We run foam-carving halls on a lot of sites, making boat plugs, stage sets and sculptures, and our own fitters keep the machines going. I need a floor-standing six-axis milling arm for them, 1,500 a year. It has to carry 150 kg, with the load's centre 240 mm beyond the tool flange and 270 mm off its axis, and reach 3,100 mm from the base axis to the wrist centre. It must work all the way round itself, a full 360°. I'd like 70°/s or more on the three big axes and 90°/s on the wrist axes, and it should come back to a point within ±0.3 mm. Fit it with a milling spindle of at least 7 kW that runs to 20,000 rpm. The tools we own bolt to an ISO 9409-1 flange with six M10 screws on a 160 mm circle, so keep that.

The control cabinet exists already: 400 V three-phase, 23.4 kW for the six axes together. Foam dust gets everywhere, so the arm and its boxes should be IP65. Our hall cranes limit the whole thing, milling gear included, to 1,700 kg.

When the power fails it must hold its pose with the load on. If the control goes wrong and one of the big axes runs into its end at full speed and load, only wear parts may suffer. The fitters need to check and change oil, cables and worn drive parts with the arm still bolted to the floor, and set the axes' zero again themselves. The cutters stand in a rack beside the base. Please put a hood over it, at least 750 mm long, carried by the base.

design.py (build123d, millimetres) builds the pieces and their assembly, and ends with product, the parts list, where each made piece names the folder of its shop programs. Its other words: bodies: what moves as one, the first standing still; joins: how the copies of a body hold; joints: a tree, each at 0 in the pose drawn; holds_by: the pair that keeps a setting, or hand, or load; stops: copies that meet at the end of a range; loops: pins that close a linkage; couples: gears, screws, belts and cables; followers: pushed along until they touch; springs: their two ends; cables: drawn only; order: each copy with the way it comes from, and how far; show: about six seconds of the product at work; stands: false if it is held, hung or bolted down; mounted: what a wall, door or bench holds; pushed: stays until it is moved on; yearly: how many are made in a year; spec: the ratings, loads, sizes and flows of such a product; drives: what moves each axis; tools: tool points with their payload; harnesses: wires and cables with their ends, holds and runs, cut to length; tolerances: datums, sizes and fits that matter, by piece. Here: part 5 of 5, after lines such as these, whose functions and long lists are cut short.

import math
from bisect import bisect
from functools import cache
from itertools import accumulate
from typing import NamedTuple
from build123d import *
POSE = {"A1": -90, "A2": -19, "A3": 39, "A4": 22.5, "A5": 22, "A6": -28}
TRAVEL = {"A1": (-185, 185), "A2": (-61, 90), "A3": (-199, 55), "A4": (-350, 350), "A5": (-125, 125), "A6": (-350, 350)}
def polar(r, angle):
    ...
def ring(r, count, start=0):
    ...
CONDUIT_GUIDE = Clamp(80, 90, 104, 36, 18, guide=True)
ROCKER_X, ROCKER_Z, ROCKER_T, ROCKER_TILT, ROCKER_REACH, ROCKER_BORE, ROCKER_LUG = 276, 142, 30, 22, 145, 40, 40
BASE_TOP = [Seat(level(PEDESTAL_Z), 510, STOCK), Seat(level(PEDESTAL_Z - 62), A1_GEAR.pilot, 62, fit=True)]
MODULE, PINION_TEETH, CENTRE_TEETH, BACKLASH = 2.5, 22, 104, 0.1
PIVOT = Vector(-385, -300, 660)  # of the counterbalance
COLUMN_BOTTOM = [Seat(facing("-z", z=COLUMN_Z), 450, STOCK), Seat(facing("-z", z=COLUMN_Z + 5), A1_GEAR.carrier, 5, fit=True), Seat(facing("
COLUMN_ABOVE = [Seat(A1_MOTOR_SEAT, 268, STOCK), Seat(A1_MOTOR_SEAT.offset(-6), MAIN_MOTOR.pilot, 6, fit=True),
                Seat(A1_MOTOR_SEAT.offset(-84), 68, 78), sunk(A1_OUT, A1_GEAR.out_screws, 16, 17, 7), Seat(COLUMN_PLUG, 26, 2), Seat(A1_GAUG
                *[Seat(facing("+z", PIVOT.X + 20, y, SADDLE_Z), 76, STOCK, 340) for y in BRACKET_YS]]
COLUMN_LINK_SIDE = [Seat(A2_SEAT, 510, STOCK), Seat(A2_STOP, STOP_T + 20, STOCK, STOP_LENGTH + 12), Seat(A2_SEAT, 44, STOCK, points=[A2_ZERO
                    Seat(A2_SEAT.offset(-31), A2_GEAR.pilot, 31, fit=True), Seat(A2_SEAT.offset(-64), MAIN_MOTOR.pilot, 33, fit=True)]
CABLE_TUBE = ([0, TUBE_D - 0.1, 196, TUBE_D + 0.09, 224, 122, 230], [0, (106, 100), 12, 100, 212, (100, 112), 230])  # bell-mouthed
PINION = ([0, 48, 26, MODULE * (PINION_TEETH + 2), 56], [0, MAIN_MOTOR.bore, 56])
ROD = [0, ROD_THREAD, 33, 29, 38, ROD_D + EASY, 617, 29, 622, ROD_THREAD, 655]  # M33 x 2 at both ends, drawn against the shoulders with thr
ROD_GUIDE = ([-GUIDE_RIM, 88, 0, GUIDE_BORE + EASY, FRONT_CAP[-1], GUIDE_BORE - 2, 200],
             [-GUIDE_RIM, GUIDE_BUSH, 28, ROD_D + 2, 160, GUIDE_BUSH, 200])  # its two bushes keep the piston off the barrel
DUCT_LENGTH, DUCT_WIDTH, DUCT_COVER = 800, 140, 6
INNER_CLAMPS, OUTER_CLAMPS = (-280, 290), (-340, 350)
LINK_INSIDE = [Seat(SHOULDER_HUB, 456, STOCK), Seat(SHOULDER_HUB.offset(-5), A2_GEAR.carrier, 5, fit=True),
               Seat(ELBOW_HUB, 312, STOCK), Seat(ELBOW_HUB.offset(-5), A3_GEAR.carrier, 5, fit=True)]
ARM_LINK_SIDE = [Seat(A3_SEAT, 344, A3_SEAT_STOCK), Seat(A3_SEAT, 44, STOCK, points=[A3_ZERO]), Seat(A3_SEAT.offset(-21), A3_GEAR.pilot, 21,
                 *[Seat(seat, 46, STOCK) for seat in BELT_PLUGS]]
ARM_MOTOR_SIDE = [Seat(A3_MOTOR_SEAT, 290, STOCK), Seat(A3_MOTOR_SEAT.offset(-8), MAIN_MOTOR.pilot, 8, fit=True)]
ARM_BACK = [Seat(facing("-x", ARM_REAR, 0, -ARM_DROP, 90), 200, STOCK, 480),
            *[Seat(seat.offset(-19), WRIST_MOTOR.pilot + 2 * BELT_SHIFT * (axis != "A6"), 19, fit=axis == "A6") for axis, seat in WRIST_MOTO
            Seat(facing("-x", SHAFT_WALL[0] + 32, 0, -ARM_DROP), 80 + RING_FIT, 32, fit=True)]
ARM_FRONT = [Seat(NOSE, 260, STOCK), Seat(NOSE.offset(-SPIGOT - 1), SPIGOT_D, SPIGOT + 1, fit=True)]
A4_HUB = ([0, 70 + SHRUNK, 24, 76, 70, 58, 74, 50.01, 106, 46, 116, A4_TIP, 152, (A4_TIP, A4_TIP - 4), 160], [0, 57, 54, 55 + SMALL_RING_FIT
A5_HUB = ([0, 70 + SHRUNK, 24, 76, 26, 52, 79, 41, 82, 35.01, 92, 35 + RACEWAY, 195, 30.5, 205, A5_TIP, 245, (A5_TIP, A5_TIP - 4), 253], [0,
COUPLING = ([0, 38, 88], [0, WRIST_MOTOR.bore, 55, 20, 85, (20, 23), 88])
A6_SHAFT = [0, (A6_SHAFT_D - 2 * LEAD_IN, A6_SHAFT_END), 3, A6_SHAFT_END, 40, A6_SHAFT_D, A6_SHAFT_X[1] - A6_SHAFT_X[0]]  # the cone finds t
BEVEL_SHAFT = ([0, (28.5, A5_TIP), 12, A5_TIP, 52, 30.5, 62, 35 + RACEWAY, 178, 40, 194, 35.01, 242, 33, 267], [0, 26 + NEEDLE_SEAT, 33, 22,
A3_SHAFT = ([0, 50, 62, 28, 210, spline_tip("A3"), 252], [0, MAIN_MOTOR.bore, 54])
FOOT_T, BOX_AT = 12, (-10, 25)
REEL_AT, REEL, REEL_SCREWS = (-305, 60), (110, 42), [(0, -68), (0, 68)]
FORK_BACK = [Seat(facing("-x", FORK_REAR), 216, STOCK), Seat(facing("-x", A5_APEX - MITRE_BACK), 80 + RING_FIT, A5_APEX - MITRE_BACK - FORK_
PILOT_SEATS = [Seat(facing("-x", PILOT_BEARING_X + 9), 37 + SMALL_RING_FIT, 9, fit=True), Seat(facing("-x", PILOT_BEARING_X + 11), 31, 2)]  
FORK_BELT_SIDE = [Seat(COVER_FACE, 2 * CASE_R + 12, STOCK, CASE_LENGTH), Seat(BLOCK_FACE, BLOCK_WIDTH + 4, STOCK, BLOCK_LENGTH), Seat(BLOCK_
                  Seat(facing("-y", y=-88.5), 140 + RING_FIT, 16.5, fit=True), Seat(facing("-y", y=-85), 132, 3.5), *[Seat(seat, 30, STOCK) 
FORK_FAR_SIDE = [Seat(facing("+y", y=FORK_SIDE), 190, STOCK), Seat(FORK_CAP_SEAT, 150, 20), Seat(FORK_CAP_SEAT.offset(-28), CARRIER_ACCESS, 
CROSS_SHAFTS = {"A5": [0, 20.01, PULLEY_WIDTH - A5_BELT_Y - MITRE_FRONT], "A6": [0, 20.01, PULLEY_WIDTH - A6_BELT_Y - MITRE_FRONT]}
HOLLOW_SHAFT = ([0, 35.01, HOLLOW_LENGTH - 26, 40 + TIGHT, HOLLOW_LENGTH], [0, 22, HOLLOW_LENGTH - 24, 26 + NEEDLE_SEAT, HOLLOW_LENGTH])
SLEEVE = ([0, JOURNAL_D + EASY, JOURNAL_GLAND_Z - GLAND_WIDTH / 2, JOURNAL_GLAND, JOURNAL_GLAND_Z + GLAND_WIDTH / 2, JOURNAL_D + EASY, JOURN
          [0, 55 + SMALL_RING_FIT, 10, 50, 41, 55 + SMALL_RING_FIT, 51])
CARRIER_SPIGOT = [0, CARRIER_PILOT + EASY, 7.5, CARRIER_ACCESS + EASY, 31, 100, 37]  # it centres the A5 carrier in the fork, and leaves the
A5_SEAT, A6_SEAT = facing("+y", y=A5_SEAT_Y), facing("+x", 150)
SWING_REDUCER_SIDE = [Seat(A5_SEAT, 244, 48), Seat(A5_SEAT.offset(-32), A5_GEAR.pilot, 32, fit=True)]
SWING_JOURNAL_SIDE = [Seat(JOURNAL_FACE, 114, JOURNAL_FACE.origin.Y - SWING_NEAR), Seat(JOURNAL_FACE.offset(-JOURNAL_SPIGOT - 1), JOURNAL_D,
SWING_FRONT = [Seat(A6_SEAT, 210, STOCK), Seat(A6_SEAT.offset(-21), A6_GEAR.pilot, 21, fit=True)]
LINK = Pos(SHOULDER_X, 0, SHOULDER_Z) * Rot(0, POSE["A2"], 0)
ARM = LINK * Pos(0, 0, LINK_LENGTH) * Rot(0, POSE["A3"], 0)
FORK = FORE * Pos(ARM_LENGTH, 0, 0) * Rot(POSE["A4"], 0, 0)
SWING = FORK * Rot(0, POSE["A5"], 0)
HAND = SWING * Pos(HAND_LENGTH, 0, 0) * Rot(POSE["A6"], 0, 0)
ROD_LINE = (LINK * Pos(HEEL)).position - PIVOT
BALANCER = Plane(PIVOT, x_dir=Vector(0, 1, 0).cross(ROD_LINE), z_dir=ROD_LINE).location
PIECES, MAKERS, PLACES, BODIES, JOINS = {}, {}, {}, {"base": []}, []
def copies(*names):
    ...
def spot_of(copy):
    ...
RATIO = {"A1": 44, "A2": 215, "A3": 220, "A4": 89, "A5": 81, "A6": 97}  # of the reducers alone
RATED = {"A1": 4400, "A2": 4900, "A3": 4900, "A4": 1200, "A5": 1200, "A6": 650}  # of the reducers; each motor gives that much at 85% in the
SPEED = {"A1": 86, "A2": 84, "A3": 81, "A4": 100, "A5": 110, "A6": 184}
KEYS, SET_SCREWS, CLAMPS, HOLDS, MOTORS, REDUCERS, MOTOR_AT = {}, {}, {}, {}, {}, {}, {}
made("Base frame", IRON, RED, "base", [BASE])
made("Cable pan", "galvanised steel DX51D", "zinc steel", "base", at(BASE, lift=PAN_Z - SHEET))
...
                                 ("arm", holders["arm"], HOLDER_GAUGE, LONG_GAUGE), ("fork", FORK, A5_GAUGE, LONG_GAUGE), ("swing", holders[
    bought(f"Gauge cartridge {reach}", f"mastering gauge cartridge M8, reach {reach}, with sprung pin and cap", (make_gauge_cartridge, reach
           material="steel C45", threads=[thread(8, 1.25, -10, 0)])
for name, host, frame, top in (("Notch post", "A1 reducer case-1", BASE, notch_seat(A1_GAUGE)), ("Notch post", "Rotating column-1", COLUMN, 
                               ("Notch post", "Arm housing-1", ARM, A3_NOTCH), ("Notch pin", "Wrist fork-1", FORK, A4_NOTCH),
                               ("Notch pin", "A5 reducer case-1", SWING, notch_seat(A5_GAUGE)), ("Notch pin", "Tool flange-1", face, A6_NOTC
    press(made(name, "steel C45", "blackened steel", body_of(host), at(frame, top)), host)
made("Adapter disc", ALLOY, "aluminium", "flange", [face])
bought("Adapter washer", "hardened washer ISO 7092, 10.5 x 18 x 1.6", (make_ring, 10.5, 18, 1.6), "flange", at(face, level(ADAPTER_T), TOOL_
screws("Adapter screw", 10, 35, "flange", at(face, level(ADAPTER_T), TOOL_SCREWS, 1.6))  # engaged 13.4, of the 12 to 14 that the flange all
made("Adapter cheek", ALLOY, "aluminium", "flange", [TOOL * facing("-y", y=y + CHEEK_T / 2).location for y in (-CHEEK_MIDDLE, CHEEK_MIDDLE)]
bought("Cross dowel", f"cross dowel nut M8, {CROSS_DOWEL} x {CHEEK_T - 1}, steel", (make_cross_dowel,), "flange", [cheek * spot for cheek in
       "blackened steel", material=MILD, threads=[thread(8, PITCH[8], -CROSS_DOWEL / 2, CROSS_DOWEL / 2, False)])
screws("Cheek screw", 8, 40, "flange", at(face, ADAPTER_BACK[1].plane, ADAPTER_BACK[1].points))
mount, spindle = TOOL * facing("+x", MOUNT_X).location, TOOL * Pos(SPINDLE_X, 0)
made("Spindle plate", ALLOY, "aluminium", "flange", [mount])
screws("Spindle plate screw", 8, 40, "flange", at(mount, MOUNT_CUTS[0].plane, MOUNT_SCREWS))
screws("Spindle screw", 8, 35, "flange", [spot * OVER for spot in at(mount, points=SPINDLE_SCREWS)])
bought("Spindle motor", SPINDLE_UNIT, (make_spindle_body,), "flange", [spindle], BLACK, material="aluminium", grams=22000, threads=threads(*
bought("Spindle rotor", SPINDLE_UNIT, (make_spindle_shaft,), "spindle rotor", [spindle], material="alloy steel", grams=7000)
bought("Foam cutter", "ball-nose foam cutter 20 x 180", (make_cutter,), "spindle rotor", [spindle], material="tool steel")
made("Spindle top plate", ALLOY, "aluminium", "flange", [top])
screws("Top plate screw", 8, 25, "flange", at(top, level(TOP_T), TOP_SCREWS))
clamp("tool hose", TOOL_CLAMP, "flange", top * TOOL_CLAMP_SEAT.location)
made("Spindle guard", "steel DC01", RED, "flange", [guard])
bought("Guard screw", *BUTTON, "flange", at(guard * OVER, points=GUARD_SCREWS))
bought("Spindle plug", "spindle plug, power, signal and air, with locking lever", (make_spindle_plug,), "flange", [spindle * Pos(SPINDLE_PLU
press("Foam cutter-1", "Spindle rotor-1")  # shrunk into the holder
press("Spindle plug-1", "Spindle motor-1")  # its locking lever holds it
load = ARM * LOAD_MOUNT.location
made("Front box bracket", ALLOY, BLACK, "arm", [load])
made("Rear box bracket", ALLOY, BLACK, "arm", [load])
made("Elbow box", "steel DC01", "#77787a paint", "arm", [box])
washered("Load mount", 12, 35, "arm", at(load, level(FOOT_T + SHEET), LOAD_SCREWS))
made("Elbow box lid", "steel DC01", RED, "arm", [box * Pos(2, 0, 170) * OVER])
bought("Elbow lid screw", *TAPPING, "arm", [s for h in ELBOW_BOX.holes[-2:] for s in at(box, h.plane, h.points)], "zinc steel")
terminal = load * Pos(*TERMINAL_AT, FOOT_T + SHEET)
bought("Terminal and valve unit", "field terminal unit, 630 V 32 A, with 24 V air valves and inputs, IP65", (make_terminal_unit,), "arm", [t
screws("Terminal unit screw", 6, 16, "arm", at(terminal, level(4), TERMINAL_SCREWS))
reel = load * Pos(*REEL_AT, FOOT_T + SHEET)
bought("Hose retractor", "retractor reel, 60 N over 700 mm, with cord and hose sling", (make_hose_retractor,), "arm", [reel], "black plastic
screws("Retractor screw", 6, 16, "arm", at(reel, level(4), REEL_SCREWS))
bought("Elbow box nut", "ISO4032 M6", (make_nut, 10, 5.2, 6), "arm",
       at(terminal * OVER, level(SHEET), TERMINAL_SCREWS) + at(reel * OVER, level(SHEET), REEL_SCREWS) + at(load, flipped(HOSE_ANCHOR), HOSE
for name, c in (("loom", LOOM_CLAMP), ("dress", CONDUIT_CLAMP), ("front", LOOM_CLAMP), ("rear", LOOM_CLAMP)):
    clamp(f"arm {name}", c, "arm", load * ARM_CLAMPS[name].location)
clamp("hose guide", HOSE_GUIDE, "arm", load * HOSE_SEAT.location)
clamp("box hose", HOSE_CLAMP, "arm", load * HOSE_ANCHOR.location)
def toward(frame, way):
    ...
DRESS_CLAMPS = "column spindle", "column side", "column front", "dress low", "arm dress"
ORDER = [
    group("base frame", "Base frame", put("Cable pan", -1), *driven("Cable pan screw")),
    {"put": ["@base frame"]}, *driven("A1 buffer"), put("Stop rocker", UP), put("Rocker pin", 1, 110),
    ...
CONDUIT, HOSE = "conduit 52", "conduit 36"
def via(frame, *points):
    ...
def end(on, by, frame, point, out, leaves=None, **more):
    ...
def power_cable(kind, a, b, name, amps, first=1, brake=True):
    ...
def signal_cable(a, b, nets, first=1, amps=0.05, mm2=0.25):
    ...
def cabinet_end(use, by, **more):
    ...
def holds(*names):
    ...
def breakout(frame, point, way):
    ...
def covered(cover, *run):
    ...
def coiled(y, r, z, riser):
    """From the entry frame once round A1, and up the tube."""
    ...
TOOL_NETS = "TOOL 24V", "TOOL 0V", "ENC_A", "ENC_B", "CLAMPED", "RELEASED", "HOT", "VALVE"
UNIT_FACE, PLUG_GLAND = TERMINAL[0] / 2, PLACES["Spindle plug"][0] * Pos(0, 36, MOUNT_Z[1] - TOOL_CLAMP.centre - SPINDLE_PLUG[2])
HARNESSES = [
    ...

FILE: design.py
    {"name": "Dress pack", "after": CLAMPS["dress high"][1][0],
     "ends": {"cabinet": cabinet_end("spindle", "M40"), "cabinet air": cabinet_end("air", "fitting"),
              **{name: end("Terminal and valve unit-1", by, terminal, (UNIT_FACE, y, 30), "+x") for name, by, y in (("power", "M23", 75), ("signal", "M12 8", 35), ("air", "fitting", 110))}},
     "holds": holds("base spindle", *DRESS_CLAMPS) | {"fan": breakout(load, (258, 85, 44), "+x")},
     "runs": [["cabinet", 235, *via(junction, (40, 5, 90)), "base spindle"], ["cabinet air", 250, "base spindle"],
              covered("braid", "base spindle", 2340, *coiled(105, 228, 40, (12, 27)), [0, 110, 525], "column spindle", 325, [100, 385, 425], [190, 385, 405], "column side"),
              covered(CONDUIT, "column side", 460, [*polar(436, 22), 400], "column front"),
              covered(CONDUIT, "column front", 1020, [395, -190, 395], [320, -350, 400], [310, -490, 560], [335, -535, 800], "dress low"),
              covered(CONDUIT, "dress low", 1760, *via(duct, (0, 0, 85), (OUTER_CLAMPS[1], 0, DUCT_COVER + CONDUIT_GUIDE.centre)), *via(LINK, (30, -590, 1090), (150, -620, 1170), (330, -450, 1130)), "arm dress"),
              covered("orange sleeve", "arm dress", 420, *via(load, (398, -85, -28), (392, 20, 20), (335, 82, 42)), "fan"),
              *[["fan", length, name] for name, length in (("power", 135), ("signal", 170), ("air", 205))]],
     "cables": [power_cable("4x4", "cabinet", "power", "Spindle", 18, brake=False), signal_cable("cabinet", "signal", TOOL_NETS, 5, 1, 0.5),
                {"kind": "PU hose 8x6", "d": 8, "from": "cabinet air", "to": "air"}]},
    {"name": "Spindle hose", "after": CLAMPS["dress high"][1][0],
     "ends": {"spindle": end("Spindle motor-1", "heavy-duty", PLUG_GLAND, (0, 0, 0), "+y", drawn="Spindle plug-1", amps=25),
              **{name: end("Terminal and valve unit-1", by, terminal, (UNIT_FACE, y, 30), "+x") for name, by, y in (("power", "M23", -30), ("signal", "M12 8", 3), ("air", "fitting", -60))}},
     "holds": holds("box hose", "tool hose"),
     "runs": [*[[name, length, *via(load, (235, 75, 85)), "box hose"] for name, length in (("power", 350), ("signal", 350), ("air", 430))],
              covered(HOSE, "box hose", 3320, *via(load, *[(x - 180, y + BOX_AT[1], 90) for x, y in ring(138, 8, 90)[:5]], (20, -128, 102), (280, -72, 59)),
                      *via(ARM, (700, 110, 65)), HOLDS["wrist guide"]["at"], *via(ARM, (1200, 340, -40), (1380, 520, -30)), "tool hose", 130, "spindle")],
     "cables": [power_cable("4x4", "spindle", "power", "Spindle", 18, brake=False), signal_cable("spindle", "signal", TOOL_NETS, 5, 1, 0.5),
                {"kind": "PU hose 8x6", "d": 8, "from": "air", "to": "spindle"}]}]


# ================================================================ the product
def placed(name):
    maker, *sizes = MAKERS[name]
    piece = maker(*sizes)
    return [spot * piece for spot in PLACES[name]]


def hinge(name, on, moves, frame, way="+z"):
    joint = {"name": name, "type": "hinge", "on": on, "moves": moves, "at": list(frame.position), "axis": toward(frame, way)}
    return joint | ({"range": [end - POSE[name] for end in TRAVEL[name]]} if name in TRAVEL else {})


def fits(*cuts):
    bores = [seat for seat in sum(cuts, []) if seat.fit]
    return {"general": "ISO 2768-mK", "features": [{"at": list(seat.plane.offset(seat.depth - 3).origin), "d": seat.d, "size": "H7", "ra": 1.6} for seat in bores]}


def bands(outside=(), inside=()):
    """Turned seats, each (z, d), held to IT6 about the size as drawn."""
    return {"general": "ISO 2768-mK", "features": [{"at": [0, 0, z], "d": d, "size": size, "ra": 0.8} for seats, size in ((outside, "js6"), (inside, "JS6")) for z, d in seats]}


def seat_of(steps, k):
    return (steps[2 * k] + steps[2 * k + 2]) / 2, steps[2 * k + 1]


def geared(axis, follows, sign=1):
    return {"follows": follows, "drive": axis, "ratio": sign * RATIO[axis], "between": [REDUCERS[axis][2], REDUCERS[axis][1]], "unit": True}


if __name__ == "__main__":
    assembly = Compound(children=[
        *placed("Base frame"),  # Base frame
        *placed("Cable pan"),  # Cable pan
        *placed("Cable pan screw"),  # Cable pan screw
        *placed("Anchor washer"),  # Anchor washer
        *placed("Anchor stud"),  # Anchor stud
        *placed("Anchor nut"),  # Anchor nut
        *placed("A1 reducer case"),  # A1 reducer case
        *placed("A1 reducer carrier"),  # A1 reducer carrier
        *placed("A1 reducer input"),  # A1 reducer input
        *placed("A1 reducer main bearing"),  # A1 reducer main bearing
        *placed("A1 reducer lip seal"),  # A1 reducer lip seal
        *placed("Oil drain valve"),  # Oil drain valve
        *placed("A1 case screw"),  # A1 case screw
        *placed("Stop rocker"),  # Stop rocker
        *placed("Rocker pin"),  # Rocker pin
        *placed("A1 buffer"),  # A1 buffer
        *placed("Left base cover"),  # Left base cover
        *placed("Right base cover"),  # Right base cover
        *placed("Base cover washer"),  # Base cover washer
        *placed("Base cover screw"),  # Base cover screw
        *placed("A1 centre gear"),  # A1 centre gear
        *placed("Centre gear screw"),  # Centre gear screw
        *placed("Junction box"),  # Junction box
        *placed("Junction socket plate"),  # Junction socket plate
        *placed("Junction end plate"),  # Junction end plate
        *placed("Cable entry frame"),  # Cable entry frame
        *placed("Junction box screw"),  # Junction box screw
        *placed("Earth stud"),  # Earth stud
        *placed("Earth nut"),  # Earth nut
        *placed("Junction lid"),  # Junction lid
        *placed("Junction lid gasket"),  # Junction lid gasket
        *placed("Junction lid screw"),  # Junction lid screw
        *placed("Board standoff"),  # Board standoff
        *placed("Resolver board"),  # Resolver board
        *placed("Board screw"),  # Board screw
        *placed("Cabinet motor socket"),  # Cabinet motor socket
        *placed("Lock nut M50"),  # Lock nut M50
        *placed("Cabinet data socket"),  # Cabinet data socket
        *placed("Lock nut M20"),  # Lock nut M20
        *placed("Cabinet spindle socket"),  # Cabinet spindle socket
        *placed("Lock nut M40"),  # Lock nut M40
        *placed("Cabinet air socket"),  # Cabinet air socket
        *placed("Lock nut M16"),  # Lock nut M16
        *placed("Rack post"),  # Rack post
        *placed("Rack strut"),  # Rack strut
        *placed("Rack post screw"),  # Rack post screw
        *placed("Rack hood"),  # Rack hood
        *placed("Rack hood screw"),  # Rack hood screw
        *placed("Rotating column"),  # Rotating column
        *placed("Column screw"),  # Column screw
        *placed("Cable tube"),  # Cable tube
        *placed("Cable tube seal"),  # Cable tube seal
        *placed("Oil dipstick"),  # Oil dipstick
        *placed("Main motor housing"),  # Main motor housing
        *placed("Main motor stator"),  # Main motor stator
        *placed("Main motor rotor"),  # Main motor rotor
        *placed("Main motor brake"),  # Main motor brake
        *placed("Main motor resolver"),  # Main motor resolver
        *placed("Main motor bearing"),  # Main motor bearing
        *placed("A1 pinion"),  # A1 pinion
        *placed("Shaft end washer"),  # Shaft end washer
        *placed("Pinion screw, thread lock"),  # Pinion screw, thread lock
        *placed("Set screw, thread lock"),  # Set screw, thread lock
        *placed("A1 motor washer"),  # A1 motor washer
        *placed("A1 motor screw"),  # A1 motor screw
        *placed("A2 reducer case"),  # A2 reducer case

        *placed("A2 reducer carrier"),  # A2 reducer carrier
        *placed("A2 reducer input"),  # A2 reducer input
        *placed("A2 reducer main bearing"),  # A2 reducer main bearing
        *placed("A2 reducer lip seal"),  # A2 reducer lip seal
        *placed("Reducer plug"),  # Reducer plug
        *placed("A2 case screw"),  # A2 case screw
        *placed("A2 motor washer"),  # A2 motor washer
        *placed("A2 motor screw"),  # A2 motor screw
        *placed("Stop block"),  # Stop block
        *placed("Stop block dowel"),  # Stop block dowel
        *placed("Stop block screw"),  # Stop block screw
        *placed("A2 buffer"),  # A2 buffer
        *placed("Conduit clamp 48 foot"),  # Conduit clamp 48 foot
        *placed("Conduit clamp 48 cap"),  # Conduit clamp 48 cap
        *placed("Clamp screw 75"),  # Clamp screw 75
        *placed("Cable clamp 24 foot"),  # Cable clamp 24 foot
        *placed("Cable clamp 24 cap"),  # Cable clamp 24 cap
        *placed("Conduit clamp 68 foot"),  # Conduit clamp 68 foot
        *placed("Conduit clamp 68 cap"),  # Conduit clamp 68 cap
        *placed("Clamp screw 65"),  # Clamp screw 65
        *placed("Balancer barrel"),  # Balancer barrel
        *placed("Balancer bracket"),  # Balancer bracket
        *placed("Bracket screw"),  # Bracket screw
        *placed("Trunnion pin"),  # Trunnion pin
        *placed("Trunnion screw, thread lock"),  # Trunnion screw, thread lock
        *placed("Trunnion bush"),  # Trunnion bush
        *placed("Eye bolt"),  # Eye bolt
        *placed("Swivel eye bolt"),  # Swivel eye bolt
        *placed("Balancer rear cap"),  # Balancer rear cap
        *placed("Balancer front cap"),  # Balancer front cap
        *placed("Rod guide"),  # Rod guide
        *placed("Rod guide screw, thread lock"),  # Rod guide screw, thread lock
        *placed("Rod guide bush"),  # Rod guide bush
        *placed("Tie rod"),  # Tie rod
        *placed("Tie rod nut"),  # Tie rod nut
        *placed("Balancer rod"),  # Balancer rod
        *placed("Balancer piston"),  # Balancer piston
        *placed("Rod eye"),  # Rod eye
        *placed("Outer spring"),  # Outer spring
        *placed("Inner spring"),  # Inner spring
        *placed("Link arm"),  # Link arm
        *placed("Shoulder washer"),  # Shoulder washer
        *placed("Shoulder screw"),  # Shoulder screw
        *placed("Elbow washer"),  # Elbow washer
        *placed("Elbow screw"),  # Elbow screw
        *placed("Heel pin"),  # Heel pin
        *placed("Heel pin screw, thread lock"),  # Heel pin screw, thread lock
        *placed("Cable cover"),  # Cable cover
        *placed("Cable cover screw"),  # Cable cover screw
        *placed("Clamp screw 70"),  # Clamp screw 70
        *placed("Clamp post"),  # Clamp post
        *placed("Clamp screw 130"),  # Clamp screw 130
        *placed("Conduit guide 80"),  # Conduit guide 80
        *placed("Clamp screw 25"),  # Clamp screw 25
        *placed("A3 reducer case"),  # A3 reducer case
        *placed("A3 reducer carrier"),  # A3 reducer carrier
        *placed("A3 reducer input"),  # A3 reducer input
        *placed("A3 reducer main bearing"),  # A3 reducer main bearing
        *placed("A3 reducer lip seal"),  # A3 reducer lip seal
        *placed("A3 case screw"),  # A3 case screw
        *placed("Arm housing"),  # Arm housing
        *placed("A3 buffer"),  # A3 buffer
        *placed("Inspection plug"),  # Inspection plug
        *placed("A3 input shaft"),  # A3 input shaft
        *placed("Draw screw, thread lock"),  # Draw screw, thread lock
        *placed("A3 motor washer"),  # A3 motor washer
        *placed("A3 motor screw"),  # A3 motor screw
        *placed("Wrist motor housing"),  # Wrist motor housing
        *placed("Wrist motor stator"),  # Wrist motor stator
        *placed("Wrist motor rotor"),  # Wrist motor rotor
        *placed("Wrist motor brake"),  # Wrist motor brake
        *placed("Wrist motor resolver"),  # Wrist motor resolver
        *placed("Wrist motor bearing"),  # Wrist motor bearing
        *placed("Wrist motor washer"),  # Wrist motor washer
        *placed("Wrist motor screw"),  # Wrist motor screw
        *placed("Motor pulley"),  # Motor pulley
        *placed("Spacer ring 24 x 16"),  # Spacer ring 24 x 16
        *placed("A4 pulley hub"),  # A4 pulley hub
        *placed("Shaft pulley"),  # Shaft pulley
        *placed("Motor belt"),  # Motor belt
        *placed("A5 pulley hub"),  # A5 pulley hub
        *placed("Bearing 6010 inner ring"),  # Bearing 6010 inner ring
        *placed("Bearing 6010 outer ring"),  # Bearing 6010 outer ring
        *placed("Bearing 6907 inner ring"),  # Bearing 6907 inner ring
        *placed("Bearing 6907 outer ring"),  # Bearing 6907 outer ring
        *placed("Needle bearing 35"),  # Needle bearing 35
        *placed("A4 drive tube"),  # A4 drive tube
        *placed("A5 drive tube"),  # A5 drive tube
        *placed("A6 drive shaft"),  # A6 drive shaft
        *placed("Parallel key 6"),  # Parallel key 6
        *placed("A6 coupling"),  # A6 coupling
        *placed("A5 bevel shaft"),  # A5 bevel shaft
        *placed("Parallel key 10"),  # Parallel key 10
        *placed("Needle bearing 20"),  # Needle bearing 20
        *placed("Shaft seal 20 x 26"),  # Shaft seal 20 x 26
        *placed("Thrust bearing"),  # Thrust bearing
        *placed("Set collar"),  # Set collar
        *placed("Thrust washer"),  # Thrust washer
        *placed("Arm extension"),  # Arm extension
        *placed("Extension washer"),  # Extension washer
        *placed("Extension screw"),  # Extension screw
        *placed("Wrist housing"),  # Wrist housing
        *placed("Wrist housing washer"),  # Wrist housing washer
        *placed("Wrist housing screw"),  # Wrist housing screw
        *placed("Hose guide bracket"),  # Hose guide bracket
        *placed("Guide bracket screw"),  # Guide bracket screw
        *placed("Conduit guide 68"),  # Conduit guide 68
        *placed("Clamp screw 30"),  # Clamp screw 30
        *placed("Guide nut"),  # Guide nut
        *placed("A4 reducer case"),  # A4 reducer case
        *placed("A4 reducer carrier"),  # A4 reducer carrier
        *placed("A4 reducer input"),  # A4 reducer input
        *placed("A4 reducer main bearing"),  # A4 reducer main bearing
        *placed("A4 reducer lip seal"),  # A4 reducer lip seal
        *placed("Shaft seal 40 x 55"),  # Shaft seal 40 x 55
        *placed("A4 case screw"),  # A4 case screw
        *placed("Fork screw"),  # Fork screw
        *placed("Wrist fork"),  # Wrist fork
        *placed("A5 buffer"),  # A5 buffer
        *placed("Bearing 6307 inner ring"),  # Bearing 6307 inner ring
        *placed("Bearing 6307 outer ring"),  # Bearing 6307 outer ring
        *placed("Bearing 6904 inner ring"),  # Bearing 6904 inner ring
        *placed("Bearing 6904 outer ring"),  # Bearing 6904 outer ring
        *placed("Spacer ring 20 x 61"),  # Spacer ring 20 x 61
        *placed("Bevel gear 35"),  # Bevel gear 35
        *placed("Bevel gear 20"),  # Bevel gear 20
        *placed("Bearing block"),  # Bearing block
        *placed("Block O-ring"),  # Block O-ring
        *placed("Bearing block screw"),  # Bearing block screw
        *placed("A5 cross shaft"),  # A5 cross shaft
        *placed("Bearing 6004 inner ring"),  # Bearing 6004 inner ring
        *placed("Bearing 6004 outer ring"),  # Bearing 6004 outer ring
        *placed("Shaft seal 20 x 35"),  # Shaft seal 20 x 35
        *placed("Spacer ring 20 x 2"),  # Spacer ring 20 x 2
        *placed("Spacer ring 20 x 28"),  # Spacer ring 20 x 28
        *placed("Cross shaft pulley"),  # Cross shaft pulley
        *placed("A5 wrist belt"),  # A5 wrist belt
        *placed("Tension roller hub"),  # Tension roller hub
        *placed("Tension roller"),  # Tension roller
        *placed("A5 roller screw, thread lock"),  # A5 roller screw, thread lock
        *placed("A6 cross shaft"),  # A6 cross shaft
        *placed("A6 wrist belt"),  # A6 wrist belt
        *placed("A6 roller screw, thread lock"),  # A6 roller screw, thread lock
        *placed("Roller spacer"),  # Roller spacer
        *placed("Wrist cover gasket"),  # Wrist cover gasket
        *placed("Wrist cover"),  # Wrist cover
        *placed("Rating plate"),  # Rating plate
        *placed("Wrist cover screw"),  # Wrist cover screw
        *placed("Oil plug"),  # Oil plug
        *placed("Swing housing"),  # Swing housing
        *placed("A5 input shaft"),  # A5 input shaft
        *placed("Wrist pulley"),  # Wrist pulley
        *placed("A5 reducer case"),  # A5 reducer case
        *placed("A5 reducer carrier"),  # A5 reducer carrier
        *placed("A5 reducer input"),  # A5 reducer input
        *placed("A5 reducer main bearing"),  # A5 reducer main bearing
        *placed("A5 reducer lip seal"),  # A5 reducer lip seal
        *placed("A5 case screw"),  # A5 case screw
        *placed("A5 carrier washer"),  # A5 carrier washer
        *placed("A5 carrier screw"),  # A5 carrier screw
        *placed("Carrier spigot"),  # Carrier spigot
        *placed("Fork cap"),  # Fork cap
        *placed("Fork cap screw"),  # Fork cap screw
        *placed("Swing journal"),  # Swing journal
        *placed("Journal O-ring"),  # Journal O-ring
        *placed("Journal screw, thread lock"),  # Journal screw, thread lock
        *placed("Bearing 6822 inner ring"),  # Bearing 6822 inner ring
        *placed("Bearing 6822 outer ring"),  # Bearing 6822 outer ring
        *placed("A6 hollow shaft"),  # A6 hollow shaft
        *placed("Parallel key 12"),  # Parallel key 12
        *placed("Shaft seal 35 x 50"),  # Shaft seal 35 x 50
        *placed("Spacer ring 35 x 2"),  # Spacer ring 35 x 2
        *placed("Hollow shaft pulley"),  # Hollow shaft pulley
        *placed("A6 reducer case"),  # A6 reducer case
        *placed("A6 reducer carrier"),  # A6 reducer carrier
        *placed("A6 reducer input"),  # A6 reducer input
        *placed("A6 reducer main bearing"),  # A6 reducer main bearing
        *placed("A6 reducer lip seal"),  # A6 reducer lip seal
        *placed("A6 case screw"),  # A6 case screw
        *placed("Bevel gear 35 F7"),  # Bevel gear 35 F7
        *placed("Tool flange"),  # Tool flange
        *placed("Flange screw"),  # Flange screw
        *placed("Flange dowel"),  # Flange dowel
        *placed("Gauge holder"),  # Gauge holder
        *placed("Gauge holder screw"),  # Gauge holder screw
        *placed("Gauge cartridge 35"),  # Gauge cartridge 35
        *placed("Gauge cartridge 18"),  # Gauge cartridge 18
        *placed("Notch post"),  # Notch post
        *placed("Notch pin"),  # Notch pin
        *placed("Adapter disc"),  # Adapter disc
        *placed("Adapter washer"),  # Adapter washer
        *placed("Adapter screw"),  # Adapter screw
        *placed("Adapter cheek"),  # Adapter cheek
        *placed("Cross dowel"),  # Cross dowel
        *placed("Cheek screw"),  # Cheek screw
        *placed("Spindle plate"),  # Spindle plate
        *placed("Spindle plate screw"),  # Spindle plate screw
        *placed("Spindle screw"),  # Spindle screw
        *placed("Spindle motor"),  # Spindle motor
        *placed("Spindle rotor"),  # Spindle rotor
        *placed("Foam cutter"),  # Foam cutter
        *placed("Spindle top plate"),  # Spindle top plate
        *placed("Top plate screw"),  # Top plate screw
        *placed("Conduit clamp 46 foot"),  # Conduit clamp 46 foot
        *placed("Conduit clamp 46 cap"),  # Conduit clamp 46 cap
        *placed("Clamp screw 50"),  # Clamp screw 50
        *placed("Spindle guard"),  # Spindle guard
        *placed("Guard screw"),  # Guard screw
        *placed("Spindle plug"),  # Spindle plug
        *placed("Front box bracket"),  # Front box bracket
        *placed("Rear box bracket"),  # Rear box bracket
        *placed("Elbow box"),  # Elbow box
        *placed("Load mount washer"),  # Load mount washer
        *placed("Load mount screw"),  # Load mount screw
        *placed("Elbow box lid"),  # Elbow box lid
        *placed("Elbow lid screw"),  # Elbow lid screw
        *placed("Terminal and valve unit"),  # Terminal and valve unit
        *placed("Terminal unit screw"),  # Terminal unit screw
        *placed("Hose retractor"),  # Hose retractor
        *placed("Retractor screw"),  # Retractor screw
        *placed("Elbow box nut"),  # Elbow box nut
        *placed("Cable clamp 32 foot"),  # Cable clamp 32 foot
        *placed("Cable clamp 32 cap"),  # Cable clamp 32 cap
        *placed("Clamp screw 45"),  # Clamp screw 45
    ])

product = {
    "name": "Six-axis industrial robot arm with milling spindle",
    "yearly": 1500,
    "pieces": PIECES,
    "bodies": BODIES,
    "joins": JOINS,
    "joints": [
        hinge("A1", "base", "column", pedestal), hinge("A2", "column", "link arm", LINK, "+y"), hinge("A3", "link arm", "arm", ARM, "+y"),
        hinge("A4", "arm", "fork", a4_case), hinge("A5", "fork", "swing", FORK, "+y"), hinge("A6", "swing", "flange", face),
        hinge("stop rocker", "base", "stop rocker", rocker) | {"range": [0, 2 * ROCKER_TILT], "holds_by": "load"},
        hinge("spindle", "flange", "spindle rotor", spindle),
        hinge("balancer pivot", "column", "balancer", BALANCER, "+y"),
        {"name": "balancer stroke", "type": "slide", "on": "balancer", "moves": "balancer rod", "at": list(front_cap.position), "axis": toward(BALANCER, "+z")},
        hinge("A1 gear", "column", "A1 gear", pedestal), hinge("A1 rotor", "column", "A1 rotor", MOTOR_AT["A1"], "-z"),
        hinge("A2 rotor", "column", "A2 rotor", MOTOR_AT["A2"]), *[hinge(f"{a} rotor", "arm", f"{a} rotor", MOTOR_AT[a]) for a in ("A3", "A4", "A5")],
        hinge("A4 shaft", "arm", "A4 shaft", a4_case), hinge("A5 shaft", "fork", "A5 shaft", a4_case), hinge("A6 rotor", "fork", "A6 rotor", a4_case),
        *[hinge(name, "fork", name, PLACES[name][0]) for name in ("A5 cross shaft", "A6 cross shaft")],
        *[hinge(f"{axis} roller", "fork", f"{axis} roller", spot_of(rollers[axis][1])) for axis in rollers],  # they idle on the backs of the belts, and are not coupled
        hinge("A5 input", "swing", "A5 input", a5_line), hinge("A6 hollow shaft", "swing", "A6 hollow shaft", a6_line), hinge("A6 input", "swing", "A6 input", SWING * A6_SEAT.location)],
    "loops": [{"between": ["balancer rod", "link arm"], "at": list(PIVOT + ROD_LINE), "axis": [0, 1, 0]}],
    "springs": [{"copy": f"{name.title()} spring-1", "from": ["balancer rod", *via(BALANCER, (0, 0, low))], "to": ["balancer", *via(BALANCER, (0, 0, high))]}
                for name, (low, high) in SPRING_ENDS.items()],
    "followers": [{"joint": "stop rocker", "between": ["Stop rocker-1", "Rotating column-1"], "pushed": True}],
    "stops": [{"joint": "stop rocker", "at": 2 * ROCKER_TILT * k, "between": ["Stop rocker-1", buffer]} for k, buffer in enumerate(copies("A1 buffer"))],

    "cables": [{"d": 3, "finish": "black rubber",  # the retractor's cord, to the top of the hose's loop
                "through": [["arm", *via(reel, (-13, -35, z)), toward(reel, "+z")] for z in (REEL[1], REEL[1] + 14)]}],
    "couples": [
        geared("A1", "A1 gear", -1), {"follows": "A1 rotor", "drive": "A1 gear", "ratio": -CENTRE_TEETH / PINION_TEETH, "between": ["A1 pinion-1", "A1 centre gear-1"]},
        geared("A2", "A2 rotor", -1), geared("A3", "A3 rotor"),
        geared("A4", "A4 shaft", -1), {"follows": "A4 rotor", "drive": "A4 shaft", "between": ["Motor pulley-1", "Shaft pulley-1"], "belt": "Motor belt-1"},
        geared("A5", "A5 input", -1), {"follows": "A5 cross shaft", "drive": "A5 input", "between": side_pulleys["A5"], "belt": "A5 wrist belt-1"},
        {"follows": "A5 shaft", "drive": "A5 cross shaft", "ratio": 1, "between": BEVELS["A5"]},
        {"follows": "A5 rotor", "drive": "A5 shaft", "between": ["Motor pulley-2", "Shaft pulley-2"], "belt": "Motor belt-2"},
        geared("A6", "A6 input", -1), {"follows": "A6 hollow shaft", "drive": "A6 input", "ratio": -1, "between": BEVELS["swing"]},
        {"follows": "A6 cross shaft", "drive": "A6 hollow shaft", "between": side_pulleys["A6"], "belt": "A6 wrist belt-1"},
        {"follows": "A6 rotor", "drive": "A6 cross shaft", "ratio": 1, "between": BEVELS["A6"]}],
    # A6 also turns with A5, through its belt and bevel gears, and the controller makes up for both; "with" names one joint
    "drives": [*[{"joint": a, "by": MOTORS[a][1:3], "rated": RATED[a], "peak": 2.5 * RATED[a], "speed": SPEED[a], "brake": True}
                 | ({"with": "A4"} if a in ("A5", "A6") else {}) for a in TRAVEL],
               {"joint": "spindle", "by": ["Spindle motor-1", "Spindle rotor-1"], "rated": 6.4, "peak": 7.6, "speed": 24000 * 6}],
    "tools": [{"on": "Tool flange-1", "at": list(HAND.position), "payload_kg": 150}],  # the 40 kg of spindle and adapter are part of it
    "tolerances": {"Base frame": fits(BASE_TOP), "Rotating column": fits(COLUMN_BOTTOM, COLUMN_ABOVE, COLUMN_LINK_SIDE), "Link arm": fits(LINK_INSIDE),
                   "Arm housing": fits(ARM_LINK_SIDE, ARM_MOTOR_SIDE, ARM_BACK, ARM_FRONT), "Wrist fork": fits(FORK_BACK, PILOT_SEATS, FORK_BELT_SIDE[3:], FORK_FAR_SIDE),
                   "Swing housing": fits(SWING_REDUCER_SIDE, SWING_JOURNAL_SIDE, SWING_FRONT),
                   "Cable tube": bands([seat_of(CABLE_TUBE[0], 1)]),
                   "A1 pinion": bands(inside=[seat_of(PINION[1], 0)]), "A3 input shaft": bands(inside=[seat_of(A3_SHAFT[1], 0)]),
                   "Swing journal": bands([seat_of(SLEEVE[0], k) for k in (0, 3)], [seat_of(SLEEVE[1], k) for k in (0, 2)]),
                   "Carrier spigot": bands([seat_of(CARRIER_SPIGOT, k) for k in (0, 1)]),
                   "Rod guide": bands([seat_of(ROD_GUIDE[0], 1)], [seat_of(ROD_GUIDE[1], k) for k in (0, 2)]), "Balancer rod": bands([seat_of(ROD, 2)]),
                   "A6 coupling": bands(inside=[seat_of(COUPLING[1], k) for k in (0, 1)]), "A6 drive shaft": bands([seat_of(A6_SHAFT, 1)]),
                   "A4 pulley hub": bands([seat_of(A4_HUB[0], k) for k in (0, 3)], [seat_of(A4_HUB[1], k) for k in (1, 4)]),
                   "A5 pulley hub": bands([seat_of(A5_HUB[0], k) for k in (0, 4, 5)], [seat_of(A5_HUB[1], 2)]),
                   "A5 bevel shaft": bands([seat_of(BEVEL_SHAFT[0], k) for k in (3, 5)], [seat_of(BEVEL_SHAFT[1], k) for k in (0, 2)]),
                   "A6 hollow shaft": bands([seat_of(HOLLOW_SHAFT[0], k) for k in (0, 1)], [seat_of(HOLLOW_SHAFT[1], 1)]),
                   **{f"{axis} cross shaft": bands([seat_of(steps, 0)]) for axis, steps in CROSS_SHAFTS.items()}},
    "harnesses": HARNESSES,
    "order": ORDER,
    "show": [{"move": {"A1": -25, "A2": 30, "A3": -22, "A4": -22.5, "A5": -10, "A6": 28, "spindle": 720}, "seconds": 1.5},
             {"move": {"A1": 25, "A2": 38, "A3": -24, "A4": -22.5, "A5": -16, "A6": 28, "spindle": 1800}, "seconds": 1.5},
             {"move": {"A1": 10, "A2": 78, "A3": -75, "A4": 40, "A5": 25, "A6": -60, "spindle": 2880}, "seconds": 1.5},
             {"move": {"A1": 0, "A2": 0, "A3": 0, "A4": 0, "A5": 0, "A6": 0, "spindle": 3600}, "seconds": 1.5}],
    "stands": False,
    "mounted": copies("Base frame", "Anchor stud"),
    "spec": {"grams": 1360000, "volts": 400, "watts": 23400, "ip": 65, "mates": [["Tool flange-1", "PCD 160"]]},
}
